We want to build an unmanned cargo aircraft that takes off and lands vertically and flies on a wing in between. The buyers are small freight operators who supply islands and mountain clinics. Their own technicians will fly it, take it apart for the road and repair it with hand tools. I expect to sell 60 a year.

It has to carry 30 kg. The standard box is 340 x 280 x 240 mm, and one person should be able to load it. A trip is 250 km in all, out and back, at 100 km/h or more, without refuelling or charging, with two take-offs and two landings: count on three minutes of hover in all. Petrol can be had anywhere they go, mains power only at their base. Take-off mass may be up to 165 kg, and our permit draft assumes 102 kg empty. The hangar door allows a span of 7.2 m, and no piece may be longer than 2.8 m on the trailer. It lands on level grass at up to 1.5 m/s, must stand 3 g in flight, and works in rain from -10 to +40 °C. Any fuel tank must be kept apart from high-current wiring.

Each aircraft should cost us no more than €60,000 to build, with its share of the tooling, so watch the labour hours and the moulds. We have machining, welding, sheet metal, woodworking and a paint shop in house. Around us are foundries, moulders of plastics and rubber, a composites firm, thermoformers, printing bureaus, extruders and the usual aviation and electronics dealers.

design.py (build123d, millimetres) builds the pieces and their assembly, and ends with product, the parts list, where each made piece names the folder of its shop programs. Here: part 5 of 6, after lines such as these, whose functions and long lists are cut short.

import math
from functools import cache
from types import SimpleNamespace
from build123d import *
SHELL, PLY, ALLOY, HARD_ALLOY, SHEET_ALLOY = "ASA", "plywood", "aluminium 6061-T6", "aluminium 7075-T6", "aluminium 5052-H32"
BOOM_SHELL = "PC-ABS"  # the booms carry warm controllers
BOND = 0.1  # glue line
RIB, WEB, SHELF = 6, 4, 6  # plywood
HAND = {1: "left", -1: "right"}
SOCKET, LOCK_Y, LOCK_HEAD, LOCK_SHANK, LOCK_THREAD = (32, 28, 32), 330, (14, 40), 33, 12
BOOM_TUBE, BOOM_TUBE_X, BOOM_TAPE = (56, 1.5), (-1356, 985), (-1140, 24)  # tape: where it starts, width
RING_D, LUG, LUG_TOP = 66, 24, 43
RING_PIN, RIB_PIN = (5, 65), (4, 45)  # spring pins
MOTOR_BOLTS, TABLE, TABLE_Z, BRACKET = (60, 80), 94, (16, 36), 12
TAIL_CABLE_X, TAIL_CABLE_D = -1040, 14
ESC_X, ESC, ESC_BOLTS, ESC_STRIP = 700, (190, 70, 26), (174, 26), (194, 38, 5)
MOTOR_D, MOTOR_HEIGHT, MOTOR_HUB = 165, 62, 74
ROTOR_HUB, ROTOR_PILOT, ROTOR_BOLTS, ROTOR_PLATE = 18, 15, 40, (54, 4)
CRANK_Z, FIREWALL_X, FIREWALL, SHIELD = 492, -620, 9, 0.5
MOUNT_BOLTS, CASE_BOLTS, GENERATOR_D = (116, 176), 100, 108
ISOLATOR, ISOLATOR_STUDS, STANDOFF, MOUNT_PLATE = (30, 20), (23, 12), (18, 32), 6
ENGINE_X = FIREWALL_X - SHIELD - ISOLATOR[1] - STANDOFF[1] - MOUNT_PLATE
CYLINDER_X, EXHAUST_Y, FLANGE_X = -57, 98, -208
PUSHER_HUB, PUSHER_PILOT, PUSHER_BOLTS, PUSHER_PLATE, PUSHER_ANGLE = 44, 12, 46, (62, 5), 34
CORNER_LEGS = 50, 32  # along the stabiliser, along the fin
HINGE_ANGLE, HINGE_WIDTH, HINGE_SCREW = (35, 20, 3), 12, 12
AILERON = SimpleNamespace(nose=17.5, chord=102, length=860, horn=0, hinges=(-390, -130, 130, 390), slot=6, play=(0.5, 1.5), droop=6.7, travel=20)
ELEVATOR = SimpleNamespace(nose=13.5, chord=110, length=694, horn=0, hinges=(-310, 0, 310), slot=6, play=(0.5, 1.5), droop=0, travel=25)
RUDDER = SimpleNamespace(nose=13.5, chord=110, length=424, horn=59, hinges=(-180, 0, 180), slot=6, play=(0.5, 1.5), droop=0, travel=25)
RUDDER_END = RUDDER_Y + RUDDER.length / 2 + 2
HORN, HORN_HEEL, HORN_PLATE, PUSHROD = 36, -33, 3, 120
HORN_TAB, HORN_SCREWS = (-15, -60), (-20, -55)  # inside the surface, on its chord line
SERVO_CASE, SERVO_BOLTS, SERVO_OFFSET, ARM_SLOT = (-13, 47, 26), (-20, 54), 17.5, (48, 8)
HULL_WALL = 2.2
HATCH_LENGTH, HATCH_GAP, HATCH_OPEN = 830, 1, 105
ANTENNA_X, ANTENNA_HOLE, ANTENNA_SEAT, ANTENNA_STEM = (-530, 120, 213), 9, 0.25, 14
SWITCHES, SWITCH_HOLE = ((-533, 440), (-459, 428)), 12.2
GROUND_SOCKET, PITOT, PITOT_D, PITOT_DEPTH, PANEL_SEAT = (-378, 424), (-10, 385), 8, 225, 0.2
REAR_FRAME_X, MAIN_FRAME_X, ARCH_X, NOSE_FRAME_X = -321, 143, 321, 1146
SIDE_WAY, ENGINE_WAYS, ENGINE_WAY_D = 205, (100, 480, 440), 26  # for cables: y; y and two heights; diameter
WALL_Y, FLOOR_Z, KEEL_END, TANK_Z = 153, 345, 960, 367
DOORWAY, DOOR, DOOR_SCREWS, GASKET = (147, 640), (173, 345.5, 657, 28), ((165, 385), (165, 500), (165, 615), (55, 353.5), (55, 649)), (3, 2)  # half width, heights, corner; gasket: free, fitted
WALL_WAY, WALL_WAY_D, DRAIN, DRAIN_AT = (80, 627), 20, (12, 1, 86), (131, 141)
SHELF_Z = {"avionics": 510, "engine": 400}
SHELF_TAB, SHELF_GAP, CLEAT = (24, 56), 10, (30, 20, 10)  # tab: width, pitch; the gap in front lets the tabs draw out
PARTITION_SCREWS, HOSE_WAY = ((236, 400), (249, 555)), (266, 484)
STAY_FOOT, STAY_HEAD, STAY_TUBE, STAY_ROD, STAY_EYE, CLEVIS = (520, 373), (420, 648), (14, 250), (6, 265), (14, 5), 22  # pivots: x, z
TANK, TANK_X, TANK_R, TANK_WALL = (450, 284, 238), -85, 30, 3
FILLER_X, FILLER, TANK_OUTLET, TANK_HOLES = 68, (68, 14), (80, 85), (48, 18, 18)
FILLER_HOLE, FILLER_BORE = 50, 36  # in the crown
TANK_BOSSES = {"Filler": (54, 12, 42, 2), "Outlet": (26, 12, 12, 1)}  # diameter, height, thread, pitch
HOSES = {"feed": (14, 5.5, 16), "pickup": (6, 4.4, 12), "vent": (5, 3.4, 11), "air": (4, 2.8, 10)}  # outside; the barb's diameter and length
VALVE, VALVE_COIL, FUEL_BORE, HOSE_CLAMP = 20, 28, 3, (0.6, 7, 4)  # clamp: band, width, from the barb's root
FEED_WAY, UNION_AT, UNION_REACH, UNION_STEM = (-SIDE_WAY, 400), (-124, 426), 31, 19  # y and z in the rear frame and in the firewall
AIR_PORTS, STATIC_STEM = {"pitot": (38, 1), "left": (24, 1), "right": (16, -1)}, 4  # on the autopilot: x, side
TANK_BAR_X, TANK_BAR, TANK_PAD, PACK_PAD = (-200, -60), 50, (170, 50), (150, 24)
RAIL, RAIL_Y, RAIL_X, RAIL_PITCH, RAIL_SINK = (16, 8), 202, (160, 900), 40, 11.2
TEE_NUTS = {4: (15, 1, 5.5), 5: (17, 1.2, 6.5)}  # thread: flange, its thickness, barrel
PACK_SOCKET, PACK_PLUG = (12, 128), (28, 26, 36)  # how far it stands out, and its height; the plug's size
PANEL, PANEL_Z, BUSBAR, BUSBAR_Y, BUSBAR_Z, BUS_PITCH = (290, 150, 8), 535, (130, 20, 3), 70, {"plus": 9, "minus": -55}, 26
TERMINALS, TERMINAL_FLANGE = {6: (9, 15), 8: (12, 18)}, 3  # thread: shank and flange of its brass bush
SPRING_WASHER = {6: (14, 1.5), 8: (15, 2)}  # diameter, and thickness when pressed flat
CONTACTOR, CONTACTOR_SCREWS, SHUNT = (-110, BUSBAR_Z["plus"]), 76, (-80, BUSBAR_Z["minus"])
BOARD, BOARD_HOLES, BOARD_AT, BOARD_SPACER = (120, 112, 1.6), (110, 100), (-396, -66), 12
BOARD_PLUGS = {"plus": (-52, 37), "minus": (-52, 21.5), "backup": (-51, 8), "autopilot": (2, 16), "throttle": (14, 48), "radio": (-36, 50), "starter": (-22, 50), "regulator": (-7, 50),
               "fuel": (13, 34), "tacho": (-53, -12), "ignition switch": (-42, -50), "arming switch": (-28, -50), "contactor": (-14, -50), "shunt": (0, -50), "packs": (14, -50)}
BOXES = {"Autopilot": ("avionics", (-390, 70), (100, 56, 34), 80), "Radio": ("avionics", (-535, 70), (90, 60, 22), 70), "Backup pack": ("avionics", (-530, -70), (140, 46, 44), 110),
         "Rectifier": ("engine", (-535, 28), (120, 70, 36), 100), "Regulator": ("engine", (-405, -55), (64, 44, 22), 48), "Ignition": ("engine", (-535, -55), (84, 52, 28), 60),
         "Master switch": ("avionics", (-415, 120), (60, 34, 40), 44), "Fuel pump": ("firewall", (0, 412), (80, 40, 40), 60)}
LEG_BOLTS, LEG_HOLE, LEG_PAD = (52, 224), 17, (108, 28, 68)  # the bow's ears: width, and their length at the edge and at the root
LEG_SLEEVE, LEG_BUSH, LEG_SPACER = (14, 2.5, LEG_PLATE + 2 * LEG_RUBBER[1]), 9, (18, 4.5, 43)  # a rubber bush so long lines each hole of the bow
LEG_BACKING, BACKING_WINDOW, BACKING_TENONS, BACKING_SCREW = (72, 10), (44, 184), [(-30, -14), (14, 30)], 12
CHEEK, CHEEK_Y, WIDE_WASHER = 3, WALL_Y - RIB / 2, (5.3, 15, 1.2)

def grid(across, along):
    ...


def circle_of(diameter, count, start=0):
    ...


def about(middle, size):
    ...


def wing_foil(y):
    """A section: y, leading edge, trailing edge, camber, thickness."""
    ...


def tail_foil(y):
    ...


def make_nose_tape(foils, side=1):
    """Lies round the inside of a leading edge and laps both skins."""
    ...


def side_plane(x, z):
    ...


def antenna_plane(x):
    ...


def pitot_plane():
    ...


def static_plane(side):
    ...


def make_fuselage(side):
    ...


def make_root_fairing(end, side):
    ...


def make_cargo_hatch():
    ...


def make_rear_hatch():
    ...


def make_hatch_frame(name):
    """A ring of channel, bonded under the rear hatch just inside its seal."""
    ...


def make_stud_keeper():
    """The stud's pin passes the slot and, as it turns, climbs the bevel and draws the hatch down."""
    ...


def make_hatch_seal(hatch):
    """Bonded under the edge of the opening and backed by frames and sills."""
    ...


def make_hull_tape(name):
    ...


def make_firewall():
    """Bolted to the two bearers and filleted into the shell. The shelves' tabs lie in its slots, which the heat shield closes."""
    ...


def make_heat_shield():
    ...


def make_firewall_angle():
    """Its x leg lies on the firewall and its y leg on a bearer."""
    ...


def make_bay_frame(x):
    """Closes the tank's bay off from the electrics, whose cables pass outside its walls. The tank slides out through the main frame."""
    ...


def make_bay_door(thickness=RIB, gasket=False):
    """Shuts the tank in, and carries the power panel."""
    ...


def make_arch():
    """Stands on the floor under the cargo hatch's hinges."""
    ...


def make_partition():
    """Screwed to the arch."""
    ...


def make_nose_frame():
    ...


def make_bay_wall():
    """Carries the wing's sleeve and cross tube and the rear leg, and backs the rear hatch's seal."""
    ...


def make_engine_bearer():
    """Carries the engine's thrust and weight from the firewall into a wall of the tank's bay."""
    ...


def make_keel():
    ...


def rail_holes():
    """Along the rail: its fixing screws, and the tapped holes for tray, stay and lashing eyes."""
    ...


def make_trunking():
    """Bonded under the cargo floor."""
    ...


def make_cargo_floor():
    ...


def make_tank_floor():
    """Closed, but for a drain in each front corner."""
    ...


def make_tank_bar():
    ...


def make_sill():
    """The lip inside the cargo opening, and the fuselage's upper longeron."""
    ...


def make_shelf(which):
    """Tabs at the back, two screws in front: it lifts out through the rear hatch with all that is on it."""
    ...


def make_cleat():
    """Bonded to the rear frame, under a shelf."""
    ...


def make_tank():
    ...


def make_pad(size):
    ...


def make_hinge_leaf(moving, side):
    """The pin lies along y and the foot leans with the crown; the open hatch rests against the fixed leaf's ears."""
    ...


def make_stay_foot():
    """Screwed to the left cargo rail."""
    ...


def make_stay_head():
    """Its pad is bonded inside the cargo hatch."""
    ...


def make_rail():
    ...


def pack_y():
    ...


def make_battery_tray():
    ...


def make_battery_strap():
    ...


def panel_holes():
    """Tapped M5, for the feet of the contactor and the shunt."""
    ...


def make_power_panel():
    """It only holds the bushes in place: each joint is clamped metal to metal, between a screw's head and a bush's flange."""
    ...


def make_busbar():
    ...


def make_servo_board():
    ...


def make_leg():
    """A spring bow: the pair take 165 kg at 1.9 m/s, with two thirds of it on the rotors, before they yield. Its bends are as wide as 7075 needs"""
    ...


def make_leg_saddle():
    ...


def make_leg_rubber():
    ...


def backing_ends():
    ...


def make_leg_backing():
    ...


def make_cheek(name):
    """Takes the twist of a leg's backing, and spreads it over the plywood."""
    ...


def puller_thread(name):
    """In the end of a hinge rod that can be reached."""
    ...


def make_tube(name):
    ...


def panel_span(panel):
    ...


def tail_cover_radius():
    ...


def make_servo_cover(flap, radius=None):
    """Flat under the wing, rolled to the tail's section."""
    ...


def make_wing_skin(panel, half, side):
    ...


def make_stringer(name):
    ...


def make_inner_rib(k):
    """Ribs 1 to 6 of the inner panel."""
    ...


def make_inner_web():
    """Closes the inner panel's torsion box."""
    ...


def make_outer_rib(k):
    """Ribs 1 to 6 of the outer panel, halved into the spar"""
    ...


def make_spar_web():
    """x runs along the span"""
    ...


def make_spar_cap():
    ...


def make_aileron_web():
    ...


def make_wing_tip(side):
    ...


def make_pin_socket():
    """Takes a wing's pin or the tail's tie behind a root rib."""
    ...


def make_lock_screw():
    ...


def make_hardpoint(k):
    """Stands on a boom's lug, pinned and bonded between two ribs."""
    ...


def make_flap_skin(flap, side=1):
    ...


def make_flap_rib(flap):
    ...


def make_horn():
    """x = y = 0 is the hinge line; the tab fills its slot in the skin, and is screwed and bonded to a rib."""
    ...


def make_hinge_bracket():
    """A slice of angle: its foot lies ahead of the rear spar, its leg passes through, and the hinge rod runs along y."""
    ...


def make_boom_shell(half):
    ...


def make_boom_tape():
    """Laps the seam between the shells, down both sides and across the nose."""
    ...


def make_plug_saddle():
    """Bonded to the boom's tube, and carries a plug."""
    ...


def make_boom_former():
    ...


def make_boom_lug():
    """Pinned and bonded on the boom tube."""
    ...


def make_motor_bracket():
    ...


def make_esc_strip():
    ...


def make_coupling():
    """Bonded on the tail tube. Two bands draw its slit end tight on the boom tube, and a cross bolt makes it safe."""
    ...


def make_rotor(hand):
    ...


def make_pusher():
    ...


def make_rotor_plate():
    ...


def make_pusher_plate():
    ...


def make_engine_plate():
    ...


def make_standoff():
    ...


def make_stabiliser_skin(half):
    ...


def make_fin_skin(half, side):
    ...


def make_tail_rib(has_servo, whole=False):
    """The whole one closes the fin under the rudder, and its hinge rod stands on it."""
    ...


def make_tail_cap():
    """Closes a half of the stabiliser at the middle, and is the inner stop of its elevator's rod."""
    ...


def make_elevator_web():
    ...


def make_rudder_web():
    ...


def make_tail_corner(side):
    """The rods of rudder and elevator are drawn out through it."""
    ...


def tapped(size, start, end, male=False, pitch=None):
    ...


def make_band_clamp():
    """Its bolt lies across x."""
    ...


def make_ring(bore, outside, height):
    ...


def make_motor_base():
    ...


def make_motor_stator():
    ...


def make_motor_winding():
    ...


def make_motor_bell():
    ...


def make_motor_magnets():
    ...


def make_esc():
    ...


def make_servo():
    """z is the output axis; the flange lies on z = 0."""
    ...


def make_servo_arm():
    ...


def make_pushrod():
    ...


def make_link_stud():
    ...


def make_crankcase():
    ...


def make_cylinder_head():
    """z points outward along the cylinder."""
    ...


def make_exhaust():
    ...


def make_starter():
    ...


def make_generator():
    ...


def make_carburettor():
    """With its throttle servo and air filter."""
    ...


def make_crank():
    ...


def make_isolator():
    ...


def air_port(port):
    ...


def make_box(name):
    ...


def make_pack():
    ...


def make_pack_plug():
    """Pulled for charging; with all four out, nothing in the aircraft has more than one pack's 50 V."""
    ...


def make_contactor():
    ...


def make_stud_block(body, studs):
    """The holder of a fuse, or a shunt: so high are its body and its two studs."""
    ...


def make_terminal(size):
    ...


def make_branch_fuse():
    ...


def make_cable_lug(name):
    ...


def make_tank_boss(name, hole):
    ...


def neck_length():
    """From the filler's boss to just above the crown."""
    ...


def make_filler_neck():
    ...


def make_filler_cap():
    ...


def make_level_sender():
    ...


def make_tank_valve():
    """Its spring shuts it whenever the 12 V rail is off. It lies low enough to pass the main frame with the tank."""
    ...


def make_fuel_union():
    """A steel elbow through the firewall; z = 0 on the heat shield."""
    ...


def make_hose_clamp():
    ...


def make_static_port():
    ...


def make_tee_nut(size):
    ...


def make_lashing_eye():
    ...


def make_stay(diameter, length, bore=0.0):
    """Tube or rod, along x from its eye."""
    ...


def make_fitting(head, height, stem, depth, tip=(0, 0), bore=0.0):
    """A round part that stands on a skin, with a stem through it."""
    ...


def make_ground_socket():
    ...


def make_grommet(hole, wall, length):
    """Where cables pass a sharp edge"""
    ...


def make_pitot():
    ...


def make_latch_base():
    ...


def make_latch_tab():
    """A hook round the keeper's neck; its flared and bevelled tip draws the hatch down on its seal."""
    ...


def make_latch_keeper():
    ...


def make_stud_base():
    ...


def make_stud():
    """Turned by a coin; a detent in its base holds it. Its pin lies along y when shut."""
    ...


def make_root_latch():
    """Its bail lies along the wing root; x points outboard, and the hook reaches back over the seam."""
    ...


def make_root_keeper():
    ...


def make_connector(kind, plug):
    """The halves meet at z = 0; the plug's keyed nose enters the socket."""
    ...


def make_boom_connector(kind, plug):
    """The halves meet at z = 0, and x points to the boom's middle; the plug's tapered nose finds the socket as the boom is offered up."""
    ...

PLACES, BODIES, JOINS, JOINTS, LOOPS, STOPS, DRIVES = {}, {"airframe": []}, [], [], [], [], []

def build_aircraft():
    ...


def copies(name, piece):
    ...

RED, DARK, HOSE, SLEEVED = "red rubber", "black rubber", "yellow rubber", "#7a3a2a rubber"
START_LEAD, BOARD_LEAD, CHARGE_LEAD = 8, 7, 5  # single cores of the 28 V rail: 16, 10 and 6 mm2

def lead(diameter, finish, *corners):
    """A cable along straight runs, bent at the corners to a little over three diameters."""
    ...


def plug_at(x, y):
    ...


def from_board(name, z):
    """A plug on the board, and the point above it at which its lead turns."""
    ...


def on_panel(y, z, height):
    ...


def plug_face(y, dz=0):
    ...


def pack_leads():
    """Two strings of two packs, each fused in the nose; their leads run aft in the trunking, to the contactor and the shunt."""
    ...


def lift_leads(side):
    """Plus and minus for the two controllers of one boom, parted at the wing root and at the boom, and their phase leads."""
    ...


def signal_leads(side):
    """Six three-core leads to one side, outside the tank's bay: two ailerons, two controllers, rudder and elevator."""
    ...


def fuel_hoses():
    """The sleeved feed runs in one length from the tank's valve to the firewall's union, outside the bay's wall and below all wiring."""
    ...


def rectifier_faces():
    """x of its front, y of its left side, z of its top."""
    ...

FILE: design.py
def engine_leads():
    """The generator's three phases, the starter's two cores, both plugs, Hall pickup and throttle; then what the board, the regulator and the ignition unit pass between them."""
    (y, high, low), (front, left, top) = ENGINE_WAYS, rectifier_faces()
    cap, gap, inside = ENGINE_X + CYLINDER_X + 35, ENGINE_X + 24, FIREWALL_X + 40
    starter, regulator, tacho = (from_board(name, 545) for name in ("starter", "regulator", "tacho"))
    leads = []
    for k in (-1, 0, 1):
        z, post = high + 5.2 * k, left - 8 - 5.2 * k
        leads.append(lead(CHARGE_LEAD, DARK, (gap + 15, math.sqrt(GENERATOR_D ** 2 / 4 - (CRANK_Z - z) ** 2), z), (gap + 15, y - 4.5, z), (-586, y - 4.5, z), (-586, post, z), (-586, post, top)))
    for finish, k in ((RED, 1), (DARK, -1)):
        x, z, stud, post = gap + 2 + 4.5 * k, low + 4.2 * k, (-4 * k, CRANK_Z + 122 + 4.5 * k), -545 + 10 * k
        leads.append(lead(START_LEAD, finish, (ENGINE_X - 10, *stud), (x, *stud), (x, y - 1, 500), (x, y - 1, z), (-598, y - 1, z), (post, y - 1, z - 16), (post, left, z - 16)))
    return leads + [
        lead(6, DARK, (cap, -202, CRANK_Z), (gap, -202, CRANK_Z), (gap, -y, high), (inside, -y, high), (-562, -65, high), (-562, -65, 428)),
        lead(6, DARK, (cap, 202, CRANK_Z), (gap + 12, 202, CRANK_Z), (gap + 12, y + 4, high), (-562, y + 4, high), (-562, -42, high), (-562, -42, 428)),
        lead(3, DARK, (ENGINE_X - 30, -34, CRANK_Z - 47), (ENGINE_X - 30, -58, CRANK_Z - 80), (ENGINE_X - 20, -y + 4, CRANK_Z - 78), (gap - 10, -y + 4, low + 5), (-540, -y + 4, low + 5), (-525, -y + 4, 420), (-525, -81, 420)),
        lead(4, DARK, (ENGINE_X - 58, 46, 400), (ENGINE_X - 58, y + 7, 400), (gap + 18, y + 7, 400), (gap + 18, y + 7, low), (-590, y + 7, low), (-470, y + 7, low + 12), (-400, 8, 470), (-400, 8, 556), *from_board("throttle", 556)[::-1]),
        lead(3, RED, *starter, (starter[0].X, 5, 545), (starter[0].X, 5, 426), (starter[0].X, 52, 426), (front, 52, 426)),
        lead(3, RED, *regulator, (regulator[0].X - 6, 4, 545), (regulator[0].X - 6, 4, 411), (regulator[0].X - 6, -33, 411)),
        lead(3, RED, (-437, -50, 411), (-493, -50, 411)),
        lead(3, RED, (-420, -77, 411), (-420, -y + 3, 411), (-540, -y + 3, 411), (-580, -y + 3, low - 4), (gap + 21, -y + 3, low - 4), (gap + 21, -60, 428), (gap + 21, -40, 428)),
        lead(3, DARK, *tacho, (-449, -136, 545), (-475, -145, 545), (-475, -145, 490), (-505, -70, 455), (-505, -70, 428))]


def stem(plane, depth):
    """The end of a fitting inside the shell, and the point at which its lead turns."""
    return plane.offset(-depth).origin, plane.offset(-depth - 22).origin


def supply_leads():
    """Pack to master switch and on to the rectifier, and its return; the board's backup inlet; autopilot and radio; rectifier to board; ground socket; the two stop switches."""
    (front, left, top), socket = rectifier_faces(), stem(side_plane(*GROUND_SOCKET), 16)
    leads = [lead(START_LEAD, RED, (-480, -70, 554), (-480, -70, 586), (-480, 112, 586), (-480, 112, 530), (-445, 112, 530)),
             lead(START_LEAD, RED, (-425, 137, 535), (-425, 172, 535), (-425, 172, 460), (-490, 120, 420), (-490, left, 420)),
             lead(START_LEAD, DARK, (-540, -70, 554), (-540, -70, 586), (-540, 0, 586), (-540, 0, top)),
             lead(3, RED, (-436, 120, 550), (-436, 120, 578), *from_board("backup", 578)[::-1]),
             lead(6, DARK, *from_board("autopilot", 594), (-394, 60, 594), (-394, 60, 544)),
             lead(4, DARK, (-490, 85, 528), (-440, 85, 528)),
             lead(3, RED, *from_board("radio", 554), (-432, 28, 554), (-510, 55, 554), (-510, 55, 532))]
    for finish, pole, x, k in ((RED, "plus", -492, 1), (DARK, "minus", -510, -1)):
        apart, y = Vector(0, 0, 2.7 * k), 22 + 6 * k
        leads += [lead(BOARD_LEAD, finish, (x, 0, top), (x, 0, 570), *from_board(pole, 570)[::-1]),
                  lead(CHARGE_LEAD, finish, *(at + apart for at in socket), (-400, -110, 450 + apart.Z), (-450, -20, 450 + apart.Z), (-450, y, 424 + apart.Z), (front, y, 424 + apart.Z))]
    for name, (x, z), level in zip(("ignition switch", "arming switch"), SWITCHES, (560, 566)):
        plug, above = from_board(name, level)
        leads.append(lead(3, RED, *stem(side_plane(x, z), 20), (x + 6, -145, 500), (x + 6, -145, level), above, plug))
    return leads


def sensor_leads():
    """They pass outside the tank's bay: contactor's coil, shunt and packs on the right; antennas, fuel level and the tank's valve on the left."""
    rear, middle, front = (stem(antenna_plane(x), ANTENNA_STEM) for x in ANTENNA_X)
    (x, z), aisle, pitot, side_y = WALL_WAY, SIDE_WAY - 18, pitot_plane().offset(-PITOT_DEPTH).origin, PACK_PLUG[1] / 2
    coil, shunt, packs = on_panel(CONTACTOR[0] - 29, CONTACTOR[1], 36), on_panel(*SHUNT, 8), [plug_face(y) - (PACK_PLUG[0] / 2, 0, 0) for y in pack_y()]
    ends = {"contactor": (548, (coil.X, -aisle, 548), coil), "shunt": (542, (215, -aisle, 542), (215, -150, 502), (215, shunt.Y, 502), (215, shunt.Y, shunt.Z), shunt),
            "packs": (536, (192, -aisle, 536), (290, -HOSE_WAY[0], HOSE_WAY[1] + 4), (packs[0].X, -HOSE_WAY[0], HOSE_WAY[1] + 4), packs[0] - (0, side_y, 0))}
    leads = [lead(3, DARK, *from_board(name, level), (plug_at(*BOARD_PLUGS[name]).X, -aisle, level), *rest) for name, (level, *rest) in ends.items()]
    leads += [lead(3, DARK, a + (0, side_y, 0), b - (0, side_y, 0)) for a, b in zip(packs, packs[1:])]
    sender, fuel = Vector(x, TANK_OUTLET[1] + 12, TANK_Z + TANK[2] + TANK_BOSSES["Outlet"][1] + 4), from_board("fuel", 574)
    valve, air = Vector(x + VALVE / 2 - 1, VALVE / 2 + VALVE_COIL / 2 - TANK_OUTLET[1], z), HOSES["air"][0]
    port = {name: air_port(name) + (*BOXES["Autopilot"][1], SHELF_Z["avionics"]) for name in AIR_PORTS}
    leads += [lead(3, DARK, *rear, (-545, 70, 575), (-545, 70, 532)),
              lead(3, DARK, *middle, (x + 1.6, 116, middle[1].Z), (x + 1.6, 116, z - 0.9), (x + 1.6, aisle, z - 0.9), (x + 1.6, aisle, 580), (-356, aisle, 580), (-356, 72, 580), (-356, 72, 544)),
              lead(3, DARK, *front, (200, aisle, 660), (100, aisle, 660), (100, aisle + 5, 580), (-376, aisle + 5, 580), (-376, 84, 580), (-376, 84, 544)),
              lead(3, DARK, sender, (x - 1.6, 120, sender.Z), (x - 1.6, 140, z - 0.9), (x - 1.6, aisle - 4, z - 0.9), (x - 1.6, aisle - 4, 574), (fuel[0].X, aisle - 4, 574), *fuel[::-1]),
              lead(3, RED, valve, valve + (25, 0, 0), (valve.X + 25, 112, z + 8), (x, 140, z + 1.8), (x, SIDE_WAY - 6, z + 1.8), (x, SIDE_WAY - 6, 466), (-356, SIDE_WAY - 6, 466), (-356, -55, 466), (-356, -55, 411), (-373, -55, 411)),
              lead(air, HOSE, pitot, pitot - (30, 0, 0), (1090, 150, 470), (900, HOSE_WAY[0] + 10, 510), (700, HOSE_WAY[0], HOSE_WAY[1] + 4), (290, HOSE_WAY[0], HOSE_WAY[1] + 4), (200, 224, 488), (-352, 224, 488), (-352, 165, 533), port["pitot"])]
    for side, *inlet in ((1, (-366, 165, 533), port["left"]), (-1, (-366, -224, 586), (-374, 16, 586), (-374, 16, 533), port["right"])):  # both static ports join at the sensor
        low = HOSE_WAY[1] - 4
        leads.append(lead(air, HOSE, *stem(static_plane(side), STATIC_STEM), (700, side * HOSE_WAY[0], low), (290, side * HOSE_WAY[0], low), (200, side * 224, low), (-366, side * 224, low), *inlet))
    return leads


def cables():
    return pack_leads() + [cable for side in HAND for cable in lift_leads(side) + signal_leads(side)] + fuel_hoses() + engine_leads() + supply_leads() + sensor_leads()


# ---------------------------------------------------------------- the product

WHITE, BLACK, GREY, GREEN, BRIGHT = "#eef1f1 paint", "#141516 paint", "#6b6e72 paint", "#2f4434 paint", "aluminium"
MOTOR = "outrunner motor 165 x 62, 24S, 55 rpm/V, 15 kW peak"
SERVO = "digital servo 28 V, 10 N m, 4 A stalled, steel gears, magnetic sensor, sealed"
ENGINE = "opposed twin two-stroke petrol engine 222 cc 16 kW with starter, 800 W generator and throttle servo, all 28 V"
LATCH, DRAW_LATCH, STAY = "quarter-turn hook latch with detent", "draw latch with keeper", "telescopic friction stay 290 to 475, with a brake of 100 N"
STUD = "flush quarter-turn stud fastener 5 mm with hardened cross pin and detent"
GLASS, PASTE = "glass tape 0.3 thick, laid in epoxy", "filled epoxy bonding paste"

SWITCH_THREAD = [tapped(12, (0, 0, 0), (0, 0, -15), True, 1)]
PANEL_THREADS = [tapped(5, (*at, PANEL[2] / 2), (*at, -PANEL[2] / 2)) for at in panel_holes()]


def made(material, finish, threads=()):
    return {"material": material, "finish": finish, **({"threads": threads} if threads else {})}


def bought(name, finish, grams, threads=(), **more):
    return {"bought": name, "finish": finish, "grams": grams, **({"threads": threads} if threads else {}), **more}


def boss_thread(name, male):
    _, height, size, pitch = TANK_BOSSES[name]
    top = 0 if male else height
    return [tapped(size, (0, 0, top), (0, 0, top - height - TANK_WALL), male, pitch)]


def box_threads(name):
    return [tapped(4, (x, 0, 0), (x, 0, 8)) for x in about(0, BOXES[name][3])]


PIECES = {
    "Fuselage left": made(SHELL, WHITE),
    "Fuselage right": made(SHELL, WHITE),
    "Front fairing left": made("PA12", WHITE),
    "Front fairing right": made("PA12", WHITE),
    "Rear fairing left": made("PA12", WHITE),
    "Rear fairing right": made("PA12", WHITE),
    "Cargo hatch": made(SHELL, WHITE),
    "Rear hatch": made(SHELL, WHITE),
    "Rear frame": made(PLY, PLY),
    "Main frame": made(PLY, PLY),
    "Arch": made(PLY, PLY),
    "Nose frame": made(PLY, PLY),
    "Bay wall": made(PLY, PLY),
    "Engine bearer": made(PLY, PLY),
    "Bay door": made(PLY, PLY),
    "Keel": made(PLY, PLY),
    "Cargo floor": made(PLY, PLY),
    "Tank floor": made(PLY, PLY),
    "Tank bar": made(PLY, PLY),
    "Sill": made(PLY, PLY),
    "Avionics shelf": made(PLY, PLY),
    "Engine shelf": made(PLY, PLY),
    "Root rib": made(PLY, PLY),
    "Firewall": made(PLY, WHITE),
    "Heat shield": made("stainless steel 304", "stainless steel"),
    "Firewall angle": made(ALLOY, BRIGHT),
    "Fuel tank": made("HDPE", "white plastic"),
    "Tank pad": made("foam", "dark grey foam"),
    "Door gasket": made("foam", "dark grey foam"),
    "Pack pad": made("foam", "dark grey foam"),
    "Fixed leaf left": made("PA12", WHITE),
    "Fixed leaf right": made("PA12", WHITE),
    "Moving leaf left": made("PA12", WHITE),
    "Moving leaf right": made("PA12", WHITE),
    "Cargo rail": made(ALLOY, BRIGHT, [tapped(5, (x, 0, 0), (x, 0, -RAIL[1])) for x in rail_holes()[1]]),
    "Trunking": made("PVC", "grey plastic"),
    "Battery tray": made(SHEET_ALLOY, BRIGHT),
    "Battery strap": made(SHEET_ALLOY, BRIGHT),
    "Power panel": made("phenolic laminate", "brown plastic", PANEL_THREADS),
    "Busbar": made("copper", "tin"),
    "Servo board": made("FR4", "green plastic"),
    "Leg": made(HARD_ALLOY, WHITE),
    "Leg backing": made(ALLOY, BRIGHT, [tapped(8, (*at, LEG_BACKING[1] / 2), (*at, -LEG_BACKING[1] / 2)) for at in grid(*LEG_BOLTS)]
                        + [tapped(5, end.origin, end.offset(-BACKING_SCREW).origin) for end in backing_ends()]),
    "Leg saddle": made(HARD_ALLOY, WHITE),
    "Leg rubber": made("rubber EPDM", "black rubber"),
    "Keel cheek": made(HARD_ALLOY, BRIGHT),
    "Wall cheek": made(HARD_ALLOY, BRIGHT),
    "Centre sleeve": made(ALLOY, BRIGHT),
    "Wing sleeve": made(ALLOY, BRIGHT),
    "Leg spacer": made(ALLOY, BRIGHT),
    "Leg sleeve": made(ALLOY, BRIGHT),
    "Drain tube": made(ALLOY, BRIGHT),
    "Wing joiner": made(HARD_ALLOY, BRIGHT),
    "Spar tube": made(HARD_ALLOY, BRIGHT),
    "Front pin": made(HARD_ALLOY, BRIGHT),
    "Inner rear spar": made(HARD_ALLOY, BRIGHT),
    "Cross tube": made(HARD_ALLOY, BRIGHT),
    "Outer rear pin": made(HARD_ALLOY, BRIGHT),
    "Boom tube": made(HARD_ALLOY, BRIGHT),
    "Tail tube": made(HARD_ALLOY, BLACK),
    "Fin spar": made(HARD_ALLOY, BRIGHT),
    "Stabiliser spar": made(HARD_ALLOY, BRIGHT),
    "Tail joiner": made(HARD_ALLOY, BRIGHT),
    "Tail tie": made(HARD_ALLOY, BRIGHT),
    "Hinge pin": made("stainless steel 304", "stainless steel"),
    "Aileron rod": made("stainless steel 304", "stainless steel", puller_thread("Aileron rod")),
    "Elevator rod": made("stainless steel 304", "stainless steel", puller_thread("Elevator rod")),
    "Rudder rod": made("stainless steel 304", "stainless steel", puller_thread("Rudder rod")),
    "Inner upper skin left": made(SHELL, WHITE),
    "Inner upper skin right": made(SHELL, WHITE),
    "Inner lower skin left": made(SHELL, WHITE),
    "Inner lower skin right": made(SHELL, WHITE),
    "Inner rib 1": made(PLY, PLY),
    "Inner rib 2": made(PLY, PLY),
    "Inner rib 3": made(PLY, PLY),
    "Inner rib 4": made(PLY, PLY),
    "Inner rib 5": made(PLY, PLY),
    "Inner rib 6": made(PLY, PLY),
    "Inner web": made(PLY, PLY),
    "Outer upper skin left": made(SHELL, WHITE),
    "Outer upper skin right": made(SHELL, WHITE),
    "Outer lower skin left": made(SHELL, WHITE),
    "Outer lower skin right": made(SHELL, WHITE),
    "Outer rib 1": made(PLY, PLY),
    "Outer rib 2": made(PLY, PLY),
    "Outer rib 3": made(PLY, PLY),
    "Outer rib 4": made(PLY, PLY),
    "Outer rib 5": made(PLY, PLY),
    "Outer rib 6": made(PLY, PLY),
    "Spar web": made(PLY, PLY),
    "Spar cap": made(HARD_ALLOY, BRIGHT),
    "Aileron web": made(PLY, PLY),
    "Inner stringer": made("spruce", "spruce"),
    "Outer stringer": made("spruce", "spruce"),
    "Short stringer": made("spruce", "spruce"),
    "Wing tip left": made("PA12", WHITE),
    "Wing tip right": made("PA12", WHITE),
    "Pin socket": made(ALLOY, BRIGHT, [tapped(6, (0, 0, -10), (0, 0, -SOCKET[2] / 2))]),
    "Lock screw": made("steel C45", "blackened steel", [tapped(6, (0, 0, LOCK_THREAD - LOCK_SHANK), (0, 0, -LOCK_SHANK), True)]),
    "Front hardpoint": made(ALLOY, BRIGHT),
    "Rear hardpoint": made(ALLOY, BRIGHT),
    "Aileron skin": made(SHELL, WHITE),
    "Elevator skin": made(SHELL, WHITE),
    "Rudder skin left": made(SHELL, WHITE),
    "Rudder skin right": made(SHELL, WHITE),
    "Aileron rib": made("ABS", "white plastic"),
    "Tail flap rib": made("ABS", "white plastic"),
    "Horn": made(ALLOY, BLACK, [tapped(3, (*at, HORN_PLATE / 2), (*at, -HORN_PLATE / 2)) for at in ((0, -HORN), *((x, 0) for x in HORN_SCREWS))]),
    "Hinge bracket": made(ALLOY, BRIGHT, [tapped(3, (0, HINGE_SCREW, 0), (HINGE_ANGLE[2], HINGE_SCREW, 0))]),
    "Boom upper shell": made(BOOM_SHELL, WHITE),
    "Boom lower shell": made(BOOM_SHELL, WHITE),
    "Boom former": made(PLY, PLY),
    "Boom lug": made(ALLOY, BRIGHT, [tapped(8, (0, LUG_TOP, 0), (0, BOOM_TUBE[0] / 2, 0))]),
    "Plug saddle": made("PA12", "white plastic"),
    "Motor bracket": made(ALLOY, BLACK),
    "Controller strip": made(ALLOY, BRIGHT, [tapped(4, (*at, ESC_STRIP[2] / 2), (*at, -ESC_STRIP[2] / 2)) for at in grid(*ESC_BOLTS)]),
    "Tail coupling": made(ALLOY, BLACK),
    "Rotor CCW": made("maple", GREY),
    "Rotor CW": made("maple", GREY),
    "Pusher propeller": made("beech", "teak"),
    "Rotor plate": made(ALLOY, BLACK),
    "Pusher plate": made(ALLOY, BRIGHT),
    "Engine plate": made(ALLOY, BLACK),
    "Standoff": made(ALLOY, BLACK, [tapped(8, (0, 0, 0), (0, 0, STANDOFF[1]))]),
    "Stabiliser upper skin": made(SHELL, WHITE),
    "Stabiliser lower skin": made(SHELL, WHITE),
    "Fin outer skin left": made(SHELL, WHITE),
    "Fin outer skin right": made(SHELL, WHITE),
    "Fin inner skin left": made(SHELL, WHITE),
    "Fin inner skin right": made(SHELL, WHITE),
    "Tail rib": made(PLY, PLY),
    "Tail servo rib": made(PLY, PLY),
    "Fin foot rib": made(PLY, PLY),
    "Tail cap": made("ABS", WHITE),
    "Elevator web": made(PLY, PLY),
    "Rudder web": made(PLY, PLY),
    "Tail corner left": made("PA12", WHITE),
    "Tail corner right": made("PA12", WHITE),
    "Partition": made(PLY, PLY),
    "Cleat": made(ALLOY, BRIGHT, [tapped(4, (10, 0, 0), (10, 0, -CLEAT[2]))]),
    "Stay foot": made("PA12", WHITE),
    "Stay head": made("PA12", WHITE),
    "Wing servo cover": made(SHELL, WHITE),
    "Tail servo cover": made(SHELL, WHITE),
    "Front hatch frame": made("PA12", "white plastic"),
    "Rear hatch frame": made("PA12", "white plastic"),
    "Stud keeper": made("stainless steel 304", "stainless steel"),
    "Motor base": bought(MOTOR, BLACK, 420, [tapped(6, (*at, 0), (*at, 14)) for at in grid(*MOTOR_BOLTS)]),
    "Motor stator": bought(MOTOR, "dark green paint", 900),
    "Motor winding": bought(MOTOR, "copper", 620),
    "Motor bell": bought(MOTOR, BLACK, 760, [tapped(5, (*at, MOTOR_HUB), (*at, MOTOR_HUB - 14)) for at in circle_of(ROTOR_BOLTS, 4, 45)]),
    "Motor magnets": bought(MOTOR, "nickel", 300),
    "Bearing outer ring": bought(MOTOR, "steel", 48),
    "Bearing inner ring": bought(MOTOR, "steel", 21),
    "Motor controller": bought("sensorless speed controller 24S 200 A with telemetry, potted", "#2a2c2e paint", 620),
    "Servo": bought(SERVO, "black plastic", 160),
    "Servo arm": bought(SERVO, BLACK, 10, [tapped(3, (HORN, 0, SERVO_OFFSET + HORN_PLATE / 2), (HORN, 0, SERVO_OFFSET - HORN_PLATE / 2))]),
    "Pushrod": bought("M3 pushrod with two rod ends, 120 between centres", "blackened steel", 12),
    "Link stud": bought("shoulder screw 4 x 6.4, M3", "stainless steel", 2, [tapped(3, (0, 0, 0), (0, 0, -4), True)]),
    "Crankcase": bought(ENGINE, "#77736a paint", 3300, [tapped(6, (0, *at), (-12, *at)) for at in grid(CASE_BOLTS, CASE_BOLTS)]),
    "Cylinder head": bought(ENGINE, "#1c1d1c paint", 330),
    "Exhaust": bought(ENGINE, "#9a8f7a paint", 280),
    "Starter": bought(ENGINE, "aluminium", 900),
    "Generator": bought(ENGINE, BLACK, 1100),
    "Carburettor": bought(ENGINE, "#1c1d1c paint", 380),
    "Crank": bought(ENGINE, "#8d8472 paint", 1500, [tapped(6, (FLANGE_X, *at), (FLANGE_X + 16, *at)) for at in circle_of(PUSHER_BOLTS, 6)]),
    "Isolator": bought("vibration mount 30 x 20 with two M8 studs", "black rubber", 45, [tapped(8, (0, 0, 0), (0, 0, -ISOLATOR_STUDS[0]), True), tapped(8, (0, 0, ISOLATOR[1]), (0, 0, ISOLATOR[1] + ISOLATOR_STUDS[1]), True)]),
    "Autopilot": bought("autopilot with two 5 V inputs, three inertial units, barometer, compass, airspeed sensor and two satellite receivers, on dampers", "orange paint", 190, box_threads("Autopilot")),
    "Radio": bought("telemetry and control radio 28 V 5 W", BLACK, 140, box_threads("Radio")),
    "Backup pack": bought("lithium pack 7S 5 Ah 25.9 V with protection, balancer and thermistor", "blue plastic", 830, box_threads("Backup pack")),
    "Rectifier": bought("generator rectifier 28 V 30 A with 3 A charge limiter, fused ground input, 50 A output fuse and starter relay, M6 studs", BLACK, 460, box_threads("Rectifier")),
    "Regulator": bought("regulator 28 V to 12 V 5 A with shut-down input", BRIGHT, 80, box_threads("Regulator")),
    "Master switch": bought("two-pole switching breaker 32 V, 80 A and 5 A", "red plastic", 90, box_threads("Master switch")),
    "Ignition": bought("twin ignition unit 12 V with Hall input and speed output", BRIGHT, 200, box_threads("Ignition")),
    "Fuel pump": bought("petrol pump 12 V with filter and shut-off valve", BLACK, 170, box_threads("Fuel pump")),
    "Battery pack": bought("lithium pack 12S 16 Ah 25C with protection, thermistor, and a shrouded socket for load and charger", "#2a2c2e plastic", 4700),
    "Pack plug": bought("pack plug, 2 poles 200 A (400 A for 30 s), with data pins", "orange plastic", 50),
    "Contactor": bought("contactor 500 A (700 A for 30 s) with precharge, coil 28 V", "black plastic", 430),
    "Main fuse": bought("fuse 400 A 125 V in its covered holder", "red plastic", 130),
    "Shunt": bought("shunt 750 A with isolated current and voltage outputs, 5 V", "blue plastic", 110),
    "Branch fuse": bought("bolt-down fuse 200 A 125 V DC, MEGA size, M6", "yellow plastic", 18),
    "Cable lug": bought("cable lug 16 mm2 M6", "copper", 10),
    "Feed lug": bought("cable lug 70 mm2 M8", "copper", 34),
    "Terminal M6": bought("knurled brass bush M6 with flange", "brass", 6, [tapped(6, (0, 0, TERMINAL_FLANGE), (0, 0, 0.5 - PANEL[2]))]),
    "Terminal M8": bought("knurled brass bush M8 with flange", "brass", 10, [tapped(8, (0, 0, TERMINAL_FLANGE), (0, 0, 0.5 - PANEL[2]))]),
    "Spring washer M6": bought("conical spring washer M6, drawn pressed flat", "blackened steel", 1.5),
    "Spring washer M8": bought("conical spring washer M8, drawn pressed flat", "blackened steel", 2),
    "Board spacer": bought("spacer M3 x 12, tapped through", "brass", 2, [tapped(3, (0, 0, 0), (0, 0, BOARD_SPACER))]),
    "Filler boss": bought("spin-weld boss M42x2, HDPE", "white plastic", 16, boss_thread("Filler", False), material="HDPE"),
    "Outlet boss": bought("spin-weld boss M12x1, HDPE", "white plastic", 5, boss_thread("Outlet", False), material="HDPE"),
    "Filler cap": bought("flush fuel cap M36x2 with NBR seal", WHITE, 40, [tapped(FILLER_BORE, (0, 0, 0), (0, 0, -12), True, 2)]),
    "Filler neck": bought("aluminium filler neck M42x2 with NBR seal and earthing point", BRIGHT, 95, boss_thread("Filler", True) + [tapped(FILLER_BORE, (0, 0, neck_length()), (0, 0, neck_length() - 16), pitch=2)]),
    "Filler grommet": bought("NBR grommet 50 x 42", "white rubber", 5),
    "Level sender": bought("capacitive level sender 5 V, M12x1, with NBR seal and vent valve", BRIGHT, 50, boss_thread("Outlet", True)),
    "Tank valve": bought("solenoid valve for petrol, 12 V 3 W, normally closed, M12x1 with FKM seals and weighted pickup", "brass", 85, boss_thread("Outlet", True)),
    "Fuel union": bought("steel bulkhead elbow M12x1 for 5 mm hose", "zinc steel", 40, [tapped(12, (0, 0, -4), (0, 0, -UNION_STEM), True, 1)]),
    "Leg bush": bought("EPDM sleeve 14 x 17 x 9", "black rubber", 1, material="rubber EPDM"),
    "Hose clamp": bought("stepless ear clamp 14", "stainless steel", 2),
    "Tee nut": bought("tee nut M4", "zinc steel", 2, [tapped(4, (0, 0, RIB - 0.5), (0, 0, -1))]),
    "Floor nut": bought("tee nut M5", "zinc steel", 3, [tapped(5, (0, 0, RIB - 0.5), (0, 0, -TEE_NUTS[5][1]))]),
    "Lashing eye": bought("eye bolt M5", "stainless steel", 12, [tapped(5, (0, 0, 0), (0, 0, 0.5 - RAIL[1]), True)]),
    "Stay tube": bought(STAY, BLACK, 70),
    "Stay rod": bought(STAY, "stainless steel", 60),
    "Lock washer M8": bought("wedge-lock washer pair M8", "blackened steel", 2),
    "Firewall grommet": bought("rubber grommet 26 x 20", "black rubber", 3),
    "Tube grommet": bought("rubber grommet 14 x 11", "black rubber", 1),
    "Wall grommet": bought("NBR grommet 20 x 7", "black rubber", 3),
    "Hose grommet": bought("NBR grommet 20 x 14", "black rubber", 2),
    "Antenna": bought("helix antenna 28 x 60 with M8 stem", "black plastic", 28, [tapped(8, (0, 0, 0), (0, 0, -ANTENNA_STEM), True)]),
    "Pitot tube": bought("pitot tube for total pressure, 5/16 inch x 258, with a barb for 2.5 mm hose", BRIGHT, 25),
    "Static port": bought("flush static port with a barb for 2.5 mm hose", WHITE, 3),
    "Arming switch": bought("sealed latching push switch 12 mm, 28 V 3 A", "black plastic", 10, SWITCH_THREAD),
    "Ignition switch": bought("sealed latching push switch 12 mm, 28 V 3 A", "black plastic", 10, SWITCH_THREAD),
    "Ground socket": bought("panel socket for ground power, 28 V", GREY, 18, SWITCH_THREAD),
    "Latch base": bought(LATCH, GREY, 4),
    "Latch tab": bought(LATCH, BRIGHT, 5),
    "Latch keeper": bought("headed keeper for a hook latch, M4", GREY, 2, [tapped(4, (0, 0, -2), (0, 0, -9), True)]),
    "Stud base": bought(STUD, WHITE, 5),
    "Stud": bought(STUD, "stainless steel", 12),
    "Root latch": bought(DRAW_LATCH, GREEN, 70),
    "Root keeper": bought(DRAW_LATCH, GREEN, 8),
    "Power socket": bought("blind-mate socket, 4 poles 200 A, 44 mm", "black plastic", 45),
    "Power plug": bought("blind-mate plug, 4 poles 200 A, 44 mm", "black plastic", 45),
    "Signal socket": bought("blind-mate socket, 19 poles 7 A, 24 mm", "black plastic", 12),
    "Signal plug": bought("blind-mate plug, 19 poles 7 A, 24 mm", "black plastic", 12),
    "Tail socket": bought("blind-mate socket, 6 poles 7 A, in a 53 mm bush", "black plastic", 25),
    "Tail plug": bought("blind-mate plug, 6 poles 7 A, in a 53 mm bush", "black plastic", 25),
    "Boom power socket": bought("floating blind-mate socket, 4 poles 200 A", "black plastic", 45),
    "Boom power plug": bought("floating blind-mate plug, 4 poles 200 A", "black plastic", 45),
    "Boom signal socket": bought("floating blind-mate socket, 14 poles 7 A", "black plastic", 16),
    "Boom signal plug": bought("floating blind-mate plug, 14 poles 7 A", "black plastic", 16),
    "Band clamp": bought("T-bolt band clamp 59 to 63", "blackened steel", 45),
    "Ring pin": bought("spring pin ISO 8752 5 x 65", "blackened steel", 6),
    "Rib pin": bought("spring pin ISO 8752 4 x 45", "blackened steel", 3),
    "Wide washer M5": bought("large washer ISO 7093 M5", "zinc steel", 1.5),
    "Inner nose tape left": bought(GLASS, "white plastic", 14),
    "Inner nose tape right": bought(GLASS, "white plastic", 14),
    "Outer nose tape left": bought(GLASS, "white plastic", 32),
    "Outer nose tape right": bought(GLASS, "white plastic", 32),
    "Fin tape": bought(GLASS, "white plastic", 6),
    "Stabiliser tape": bought(GLASS, "white plastic", 9),
    "Boom tape": bought(GLASS, "white plastic", 54),
    "Keel tape": bought(GLASS, "white plastic", 45),
    "Crown tape": bought(GLASS, "white plastic", 3),
    "Rear crown tape": bought(GLASS, "white plastic", 3),
    "Cargo hatch seal": bought("soft EPDM foam seal on a stiff backing, joined to a frame", "black rubber", 85, material="rubber EPDM"),
    "Rear hatch seal": bought("soft EPDM foam seal on a stiff backing, joined to a frame", "black rubber", 65, material="rubber EPDM"),
    "Upper bead left": bought(PASTE, "white plastic", 85),
    "Upper bead right": bought(PASTE, "white plastic", 85),
    "Lower bead left": bought(PASTE, "white plastic", 35),
    "Lower bead right": bought(PASTE, "white plastic", 35),
    "Wall bead left": bought(PASTE, "white plastic", 6),
    "Wall bead right": bought(PASTE, "white plastic", 6),
    "Screw M3x6": {"bought": "ISO4762 M3x6"},
    "Screw M3x10": {"bought": "ISO4762 M3x10"},
    "Screw M4x10": {"bought": "ISO4762 M4x10", "finish": "blackened steel"},
    "Screw M4x12": {"bought": "ISO4762 M4x12"},
    "Screw M4x16": {"bought": "ISO4762 M4x16"},
    "Screw M5x10": {"bought": "ISO4762 M5x10"},
    "Screw M5x12": {"bought": "ISO4762 M5x12"},
    "Screw M5x30": {"bought": "ISO4762 M5x30"},
    "Screw M5x70": {"bought": "ISO4762 M5x70"},
    "Screw M6x12": {"bought": "ISO4762 M6x12"},
    "Screw M6x16": {"bought": "ISO4762 M6x16"},
    "Screw M6x30": {"bought": "ISO4762 M6x30"},
    "Screw M6x35": {"bought": "ISO4762 M6x35"},
    "Screw M6x60": {"bought": "ISO4762 M6x60"},
    "Screw M8x16": {"bought": "ISO4762 M8x16"},
    "Screw M8x20": {"bought": "ISO4762 M8x20"},
    "Screw M8x45": {"bought": "ISO4762 M8x45", "finish": "blackened steel"},
    "Screw M8x80": {"bought": "ISO4762 M8x80", "finish": "blackened steel"},
    "Screw M8x90": {"bought": "ISO4762 M8x90"},
    "Rail screw": {"bought": "ISO10642 M5x16"},
    "Button screw M3x8": {"bought": "ISO7380 M3x8"},
    "Button screw M5x20": {"bought": "ISO7380 M5x20"},
    "Set screw M6x6": {"bought": "ISO4026 M6x6"},
    "Insert M6": {"bought": "INSERT M6x8"},
    "Washer M8": {"bought": "ISO7089 M8"},
    "Washer M5": {"bought": "ISO7089 M5"},
    "Wave washer M6": {"bought": "DIN137 M6"},
    "Nut M4": {"bought": "ISO10511 M4"},
    "Nut M5": {"bought": "ISO7040 M5"},
    "Nut M8": {"bought": "ISO7040 M8"},
    "Panel nut": {"bought": "ISO4035 M12x1"},
}


def show():
    def moves(word, value):
        return {joint["name"]: value for joint in JOINTS if word in joint["name"] and "link" not in joint["name"]}

    def steer(roll, pitch, yaw):
        ailerons = {f"{hand} {which} aileron servo": side * roll for side, hand in HAND.items() for which in ("inner", "outer")}
        return {**ailerons, **{f"{hand} elevator servo": side * pitch for side, hand in HAND.items()}, **{f"{hand} rudder servo": yaw for hand in HAND.values()}}

    return [{"move": moves("cargo hatch latch", 90), "seconds": 0.3}, {"move": {"cargo hatch": HATCH_OPEN}, "seconds": 0.9}, {"move": {"cargo hatch": 0}, "seconds": 0.7},
            {"move": moves("cargo hatch latch", 0), "seconds": 0.3}, {"move": moves("rotor", 1080), "seconds": 1.4},
            {"move": {**moves("rotor", 2160), "pusher": 1080, **steer(20, 25, 25)}, "seconds": 1.2, "steady": True},
            {"move": {**moves("rotor", 2880), "pusher": 2520, **steer(-20, -25, -25)}, "seconds": 1.3, "steady": True},
            {"move": {"pusher": 3600, **steer(0, 0, 0)}, "seconds": 0.9, "steady": True}]


if __name__ == "__main__":
    order = build_aircraft()
    assembly = Compound(children=[
        *copies("Fuselage left", make_fuselage(1)),  # Fuselage left
        *copies("Fuselage right", make_fuselage(-1)),  # Fuselage right
        *copies("Front fairing left", make_root_fairing(1, 1)),  # Front fairing left
        *copies("Front fairing right", make_root_fairing(1, -1)),  # Front fairing right
        *copies("Rear fairing left", make_root_fairing(-1, 1)),  # Rear fairing left
        *copies("Rear fairing right", make_root_fairing(-1, -1)),  # Rear fairing right
        *copies("Cargo hatch", make_cargo_hatch()),  # Cargo hatch
        *copies("Rear hatch", make_rear_hatch()),  # Rear hatch
        *copies("Rear frame", make_bay_frame(REAR_FRAME_X)),  # Rear frame
        *copies("Main frame", make_bay_frame(MAIN_FRAME_X)),  # Main frame
        *copies("Arch", make_arch()),  # Arch
        *copies("Nose frame", make_nose_frame()),  # Nose frame
        *copies("Bay wall", make_bay_wall()),  # Bay wall
        *copies("Engine bearer", make_engine_bearer()),  # Engine bearer
        *copies("Bay door", make_bay_door()),  # Bay door
        *copies("Keel", make_keel()),  # Keel
        *copies("Cargo floor", make_cargo_floor()),  # Cargo floor
        *copies("Tank floor", make_tank_floor()),  # Tank floor
        *copies("Tank bar", make_tank_bar()),  # Tank bar
        *copies("Sill", make_sill()),  # Sill
        *copies("Avionics shelf", make_shelf("avionics")),  # Avionics shelf
        *copies("Engine shelf", make_shelf("engine")),  # Engine shelf
        *copies("Root rib", make_inner_rib(0)),  # Root rib
        *copies("Firewall", make_firewall()),  # Firewall
        *copies("Heat shield", make_heat_shield()),  # Heat shield
        *copies("Firewall angle", make_firewall_angle()),  # Firewall angle
        *copies("Fuel tank", make_tank()),  # Fuel tank
        *copies("Tank pad", make_pad(TANK_PAD)),  # Tank pad
        *copies("Door gasket", make_bay_door(GASKET[0], gasket=True)),  # Door gasket
        *copies("Pack pad", make_pad(PACK_PAD)),  # Pack pad
        *copies("Fixed leaf left", make_hinge_leaf(False, 1)),  # Fixed leaf left
        *copies("Fixed leaf right", make_hinge_leaf(False, -1)),  # Fixed leaf right
        *copies("Moving leaf left", make_hinge_leaf(True, 1)),  # Moving leaf left
        *copies("Moving leaf right", make_hinge_leaf(True, -1)),  # Moving leaf right
        *copies("Cargo rail", make_rail()),  # Cargo rail
        *copies("Trunking", make_trunking()),  # Trunking
        *copies("Battery tray", make_battery_tray()),  # Battery tray
        *copies("Battery strap", make_battery_strap()),  # Battery strap
        *copies("Power panel", make_power_panel()),  # Power panel
        *copies("Busbar", make_busbar()),  # Busbar
        *copies("Servo board", make_servo_board()),  # Servo board
        *copies("Leg", make_leg()),  # Leg
        *copies("Leg backing", make_leg_backing()),  # Leg backing
        *copies("Leg saddle", make_leg_saddle()),  # Leg saddle
        *copies("Leg rubber", make_leg_rubber()),  # Leg rubber
        *copies("Leg bush", make_ring(LEG_SLEEVE[0], LEG_HOLE, LEG_BUSH)),  # Leg bush
        *copies("Keel cheek", make_cheek("Keel cheek")),  # Keel cheek
        *copies("Wall cheek", make_cheek("Wall cheek")),  # Wall cheek
        *copies("Centre sleeve", make_tube("Centre sleeve")),  # Centre sleeve
        *copies("Wing sleeve", make_tube("Wing sleeve")),  # Wing sleeve
        *copies("Leg spacer", make_tube("Leg spacer")),  # Leg spacer
        *copies("Leg sleeve", make_tube("Leg sleeve")),  # Leg sleeve
        *copies("Drain tube", make_tube("Drain tube")),  # Drain tube
        *copies("Wing joiner", make_tube("Wing joiner")),  # Wing joiner
        *copies("Spar tube", make_tube("Spar tube")),  # Spar tube

        *copies("Front pin", make_tube("Front pin")),  # Front pin
        *copies("Inner rear spar", make_tube("Inner rear spar")),  # Inner rear spar
        *copies("Cross tube", make_tube("Cross tube")),  # Cross tube
        *copies("Outer rear pin", make_tube("Outer rear pin")),  # Outer rear pin
        *copies("Boom tube", make_tube("Boom tube")),  # Boom tube
        *copies("Tail tube", make_tube("Tail tube")),  # Tail tube
        *copies("Fin spar", make_tube("Fin spar")),  # Fin spar
        *copies("Stabiliser spar", make_tube("Stabiliser spar")),  # Stabiliser spar
        *copies("Tail joiner", make_tube("Tail joiner")),  # Tail joiner
        *copies("Tail tie", make_tube("Tail tie")),  # Tail tie
        *copies("Hinge pin", make_tube("Hinge pin")),  # Hinge pin
        *copies("Aileron rod", make_tube("Aileron rod")),  # Aileron rod
        *copies("Elevator rod", make_tube("Elevator rod")),  # Elevator rod
        *copies("Rudder rod", make_tube("Rudder rod")),  # Rudder rod
        *copies("Inner upper skin left", make_wing_skin("inner", 1, 1)),  # Inner upper skin left
        *copies("Inner upper skin right", make_wing_skin("inner", 1, -1)),  # Inner upper skin right
        *copies("Inner lower skin left", make_wing_skin("inner", -1, 1)),  # Inner lower skin left
        *copies("Inner lower skin right", make_wing_skin("inner", -1, -1)),  # Inner lower skin right
        *copies("Inner rib 1", make_inner_rib(1)),  # Inner rib 1
        *copies("Inner rib 2", make_inner_rib(2)),  # Inner rib 2
        *copies("Inner rib 3", make_inner_rib(3)),  # Inner rib 3
        *copies("Inner rib 4", make_inner_rib(4)),  # Inner rib 4
        *copies("Inner rib 5", make_inner_rib(5)),  # Inner rib 5
        *copies("Inner rib 6", make_inner_rib(6)),  # Inner rib 6
        *copies("Inner web", make_inner_web()),  # Inner web
        *copies("Outer upper skin left", make_wing_skin("outer", 1, 1)),  # Outer upper skin left
        *copies("Outer upper skin right", make_wing_skin("outer", 1, -1)),  # Outer upper skin right
        *copies("Outer lower skin left", make_wing_skin("outer", -1, 1)),  # Outer lower skin left
        *copies("Outer lower skin right", make_wing_skin("outer", -1, -1)),  # Outer lower skin right
        *copies("Outer rib 1", make_outer_rib(1)),  # Outer rib 1
        *copies("Outer rib 2", make_outer_rib(2)),  # Outer rib 2
        *copies("Outer rib 3", make_outer_rib(3)),  # Outer rib 3
        *copies("Outer rib 4", make_outer_rib(4)),  # Outer rib 4
        *copies("Outer rib 5", make_outer_rib(5)),  # Outer rib 5
        *copies("Outer rib 6", make_outer_rib(6)),  # Outer rib 6
        *copies("Spar web", make_spar_web()),  # Spar web
        *copies("Spar cap", make_spar_cap()),  # Spar cap
        *copies("Aileron web", make_aileron_web()),  # Aileron web
        *copies("Inner stringer", make_stringer("Inner stringer")),  # Inner stringer
        *copies("Outer stringer", make_stringer("Outer stringer")),  # Outer stringer
        *copies("Short stringer", make_stringer("Short stringer")),  # Short stringer
        *copies("Wing tip left", make_wing_tip(1)),  # Wing tip left
        *copies("Wing tip right", make_wing_tip(-1)),  # Wing tip right
        *copies("Pin socket", make_pin_socket()),  # Pin socket
        *copies("Lock screw", make_lock_screw()),  # Lock screw
        *copies("Front hardpoint", make_hardpoint(0)),  # Front hardpoint
        *copies("Rear hardpoint", make_hardpoint(1)),  # Rear hardpoint
        *copies("Aileron skin", make_flap_skin(AILERON)),  # Aileron skin
        *copies("Elevator skin", make_flap_skin(ELEVATOR)),  # Elevator skin
        *copies("Rudder skin left", make_flap_skin(RUDDER, 1)),  # Rudder skin left
        *copies("Rudder skin right", make_flap_skin(RUDDER, -1)),  # Rudder skin right
        *copies("Aileron rib", make_flap_rib(AILERON)),  # Aileron rib
        *copies("Tail flap rib", make_flap_rib(ELEVATOR)),  # Tail flap rib
        *copies("Horn", make_horn()),  # Horn
        *copies("Hinge bracket", make_hinge_bracket()),  # Hinge bracket
        *copies("Boom upper shell", make_boom_shell(1)),  # Boom upper shell
        *copies("Boom lower shell", make_boom_shell(-1)),  # Boom lower shell
        *copies("Boom former", make_boom_former()),  # Boom former
        *copies("Boom lug", make_boom_lug()),  # Boom lug
        *copies("Plug saddle", make_plug_saddle()),  # Plug saddle
        *copies("Motor bracket", make_motor_bracket()),  # Motor bracket
        *copies("Controller strip", make_esc_strip()),  # Controller strip
        *copies("Tail coupling", make_coupling()),  # Tail coupling
        *copies("Rotor CCW", make_rotor(1)),  # Rotor CCW
        *copies("Rotor CW", make_rotor(-1)),  # Rotor CW
        *copies("Pusher propeller", make_pusher()),  # Pusher propeller
        *copies("Rotor plate", make_rotor_plate()),  # Rotor plate
        *copies("Pusher plate", make_pusher_plate()),  # Pusher plate
        *copies("Engine plate", make_engine_plate()),  # Engine plate
        *copies("Standoff", make_standoff()),  # Standoff
        *copies("Stabiliser upper skin", make_stabiliser_skin(1)),  # Stabiliser upper skin
        *copies("Stabiliser lower skin", make_stabiliser_skin(-1)),  # Stabiliser lower skin
        *copies("Fin outer skin left", make_fin_skin(1, 1)),  # Fin outer skin left
        *copies("Fin outer skin right", make_fin_skin(1, -1)),  # Fin outer skin right
        *copies("Fin inner skin left", make_fin_skin(-1, 1)),  # Fin inner skin left
        *copies("Fin inner skin right", make_fin_skin(-1, -1)),  # Fin inner skin right
        *copies("Tail rib", make_tail_rib(False)),  # Tail rib
        *copies("Tail servo rib", make_tail_rib(True)),  # Tail servo rib
        *copies("Fin foot rib", make_tail_rib(False, whole=True)),  # Fin foot rib
        *copies("Tail cap", make_tail_cap()),  # Tail cap
        *copies("Elevator web", make_elevator_web()),  # Elevator web
        *copies("Rudder web", make_rudder_web()),  # Rudder web
        *copies("Tail corner left", make_tail_corner(1)),  # Tail corner left
        *copies("Tail corner right", make_tail_corner(-1)),  # Tail corner right
        *copies("Partition", make_partition()),  # Partition
        *copies("Cleat", make_cleat()),  # Cleat
        *copies("Stay foot", make_stay_foot()),  # Stay foot
        *copies("Stay head", make_stay_head()),  # Stay head
        *copies("Wing servo cover", make_servo_cover(AILERON)),  # Wing servo cover
        *copies("Tail servo cover", make_servo_cover(ELEVATOR, tail_cover_radius())),  # Tail servo cover
        *copies("Front hatch frame", make_hatch_frame("Front hatch frame")),  # Front hatch frame
        *copies("Rear hatch frame", make_hatch_frame("Rear hatch frame")),  # Rear hatch frame
        *copies("Stud keeper", make_stud_keeper()),  # Stud keeper
        *copies("Motor base", make_motor_base()),  # Motor base
        *copies("Motor stator", make_motor_stator()),  # Motor stator
        *copies("Motor winding", make_motor_winding()),  # Motor winding
        *copies("Motor bell", make_motor_bell()),  # Motor bell
        *copies("Motor magnets", make_motor_magnets()),  # Motor magnets
        *copies("Bearing outer ring", make_ring(27.1, 42, 12)),  # Bearing outer ring
        *copies("Bearing inner ring", make_ring(20, 27, 12)),  # Bearing inner ring
        *copies("Motor controller", make_esc()),  # Motor controller
        *copies("Servo", make_servo()),  # Servo
        *copies("Servo arm", make_servo_arm()),  # Servo arm
        *copies("Pushrod", make_pushrod()),  # Pushrod
        *copies("Link stud", make_link_stud()),  # Link stud
        *copies("Crankcase", make_crankcase()),  # Crankcase
        *copies("Cylinder head", make_cylinder_head()),  # Cylinder head
        *copies("Exhaust", make_exhaust()),  # Exhaust
        *copies("Starter", make_starter()),  # Starter
        *copies("Generator", make_generator()),  # Generator
        *copies("Carburettor", make_carburettor()),  # Carburettor
        *copies("Crank", make_crank()),  # Crank
        *copies("Isolator", make_isolator()),  # Isolator
        *copies("Autopilot", make_box("Autopilot")),  # Autopilot
        *copies("Radio", make_box("Radio")),  # Radio
        *copies("Backup pack", make_box("Backup pack")),  # Backup pack
        *copies("Rectifier", make_box("Rectifier")),  # Rectifier
        *copies("Regulator", make_box("Regulator")),  # Regulator
        *copies("Master switch", make_box("Master switch")),  # Master switch
        *copies("Ignition", make_box("Ignition")),  # Ignition
        *copies("Fuel pump", make_box("Fuel pump")),  # Fuel pump
        *copies("Battery pack", make_pack()),  # Battery pack
        *copies("Pack plug", make_pack_plug()),  # Pack plug
        *copies("Contactor", make_contactor()),  # Contactor
        *copies("Main fuse", make_stud_block(26, 40)),  # Main fuse
        *copies("Shunt", make_stud_block(8, 28)),  # Shunt
        *copies("Branch fuse", make_branch_fuse()),  # Branch fuse
        *copies("Cable lug", make_cable_lug("Cable lug")),  # Cable lug
        *copies("Feed lug", make_cable_lug("Feed lug")),  # Feed lug
        *copies("Terminal M6", make_terminal(6)),  # Terminal M6
        *copies("Terminal M8", make_terminal(8)),  # Terminal M8
        *copies("Spring washer M6", make_ring(6.4, *SPRING_WASHER[6])),  # Spring washer M6
        *copies("Spring washer M8", make_ring(8.4, *SPRING_WASHER[8])),  # Spring washer M8
        *copies("Board spacer", make_ring(3, 6, BOARD_SPACER)),  # Board spacer
        *copies("Filler boss", make_tank_boss("Filler", TANK_HOLES[0])),  # Filler boss
        *copies("Outlet boss", make_tank_boss("Outlet", TANK_HOLES[1])),  # Outlet boss
        *copies("Filler cap", make_filler_cap()),  # Filler cap
        *copies("Filler neck", make_filler_neck()),  # Filler neck
        *copies("Filler grommet", make_grommet(FILLER_HOLE, 4.1, HULL_WALL + 1)),  # Filler grommet
        *copies("Level sender", make_level_sender()),  # Level sender
        *copies("Tank valve", make_tank_valve()),  # Tank valve
        *copies("Fuel union", make_fuel_union()),  # Fuel union
        *copies("Hose clamp", make_hose_clamp()),  # Hose clamp
        *copies("Tee nut", make_tee_nut(4)),  # Tee nut
        *copies("Floor nut", make_tee_nut(5)),  # Floor nut
        *copies("Lashing eye", make_lashing_eye()),  # Lashing eye
        *copies("Stay tube", make_stay(*STAY_TUBE, STAY_ROD[0] + BOND)),  # Stay tube
        *copies("Stay rod", make_stay(*STAY_ROD)),  # Stay rod
        *copies("Lock washer M8", make_ring(8.7, 13.5, 2.5)),  # Lock washer M8
        *copies("Firewall grommet", make_grommet(ENGINE_WAY_D, 3, FIREWALL + SHIELD)),  # Firewall grommet
        *copies("Tube grommet", make_grommet(TAIL_CABLE_D, 1.5, 3)),  # Tube grommet
        *copies("Wall grommet", make_grommet(WALL_WAY_D, 6.5, RIB)),  # Wall grommet
        *copies("Hose grommet", make_grommet(WALL_WAY_D, 3, RIB)),  # Hose grommet
        *copies("Antenna", make_fitting(28, 60, 8, ANTENNA_STEM)),  # Antenna
        *copies("Pitot tube", make_pitot()),  # Pitot tube
        *copies("Static port", make_static_port()),  # Static port
        *copies("Arming switch", make_fitting(17, 3, 12, 20, (10, 3))),  # Arming switch
        *copies("Ignition switch", make_fitting(17, 3, 12, 20, (10, 3))),  # Ignition switch
        *copies("Ground socket", make_ground_socket()),  # Ground socket
        *copies("Latch base", make_latch_base()),  # Latch base
        *copies("Latch tab", make_latch_tab()),  # Latch tab
        *copies("Latch keeper", make_latch_keeper()),  # Latch keeper
        *copies("Stud base", make_stud_base()),  # Stud base
        *copies("Stud", make_stud()),  # Stud
        *copies("Root latch", make_root_latch()),  # Root latch
        *copies("Root keeper", make_root_keeper()),  # Root keeper
        *copies("Power socket", make_connector("Power", False)),  # Power socket
        *copies("Power plug", make_connector("Power", True)),  # Power plug
        *copies("Signal socket", make_connector("Signal", False)),  # Signal socket
        *copies("Signal plug", make_connector("Signal", True)),  # Signal plug
        *copies("Tail socket", make_connector("Tail", False)),  # Tail socket
        *copies("Tail plug", make_connector("Tail", True)),  # Tail plug
        *copies("Boom power socket", make_boom_connector("power", False)),  # Boom power socket
        *copies("Boom power plug", make_boom_connector("power", True)),  # Boom power plug
        *copies("Boom signal socket", make_boom_connector("signal", False)),  # Boom signal socket
        *copies("Boom signal plug", make_boom_connector("signal", True)),  # Boom signal plug
        *copies("Band clamp", make_band_clamp()),  # Band clamp
        *copies("Ring pin", make_ring(3, *RING_PIN)),  # Ring pin
        *copies("Rib pin", make_ring(2.4, *RIB_PIN)),  # Rib pin
        *copies("Wide washer M5", make_ring(*WIDE_WASHER)),  # Wide washer M5
        *copies("Inner nose tape left", make_nose_tape([wing_foil(y) for y in panel_span("inner")], 1)),  # Inner nose tape left
        *copies("Inner nose tape right", make_nose_tape([wing_foil(y) for y in panel_span("inner")], -1)),  # Inner nose tape right
        *copies("Outer nose tape left", make_nose_tape([wing_foil(y) for y in panel_span("outer")], 1)),  # Outer nose tape left
        *copies("Outer nose tape right", make_nose_tape([wing_foil(y) for y in panel_span("outer")], -1)),  # Outer nose tape right
        *copies("Fin tape", make_nose_tape([tail_foil(y) for y in about(0, RUDDER_END + RIB - CORNER_LEGS[1] - 1)])),  # Fin tape
        *copies("Stabiliser tape", make_nose_tape([tail_foil(y) for y in about(0, ELEVATOR.length)])),  # Stabiliser tape
        *copies("Boom tape", make_boom_tape()),  # Boom tape
        *copies("Keel tape", make_hull_tape("Keel tape")),  # Keel tape
        *copies("Crown tape", make_hull_tape("Crown tape")),  # Crown tape
        *copies("Rear crown tape", make_hull_tape("Rear crown tape")),  # Rear crown tape
        *copies("Cargo hatch seal", make_hatch_seal("cargo")),  # Cargo hatch seal
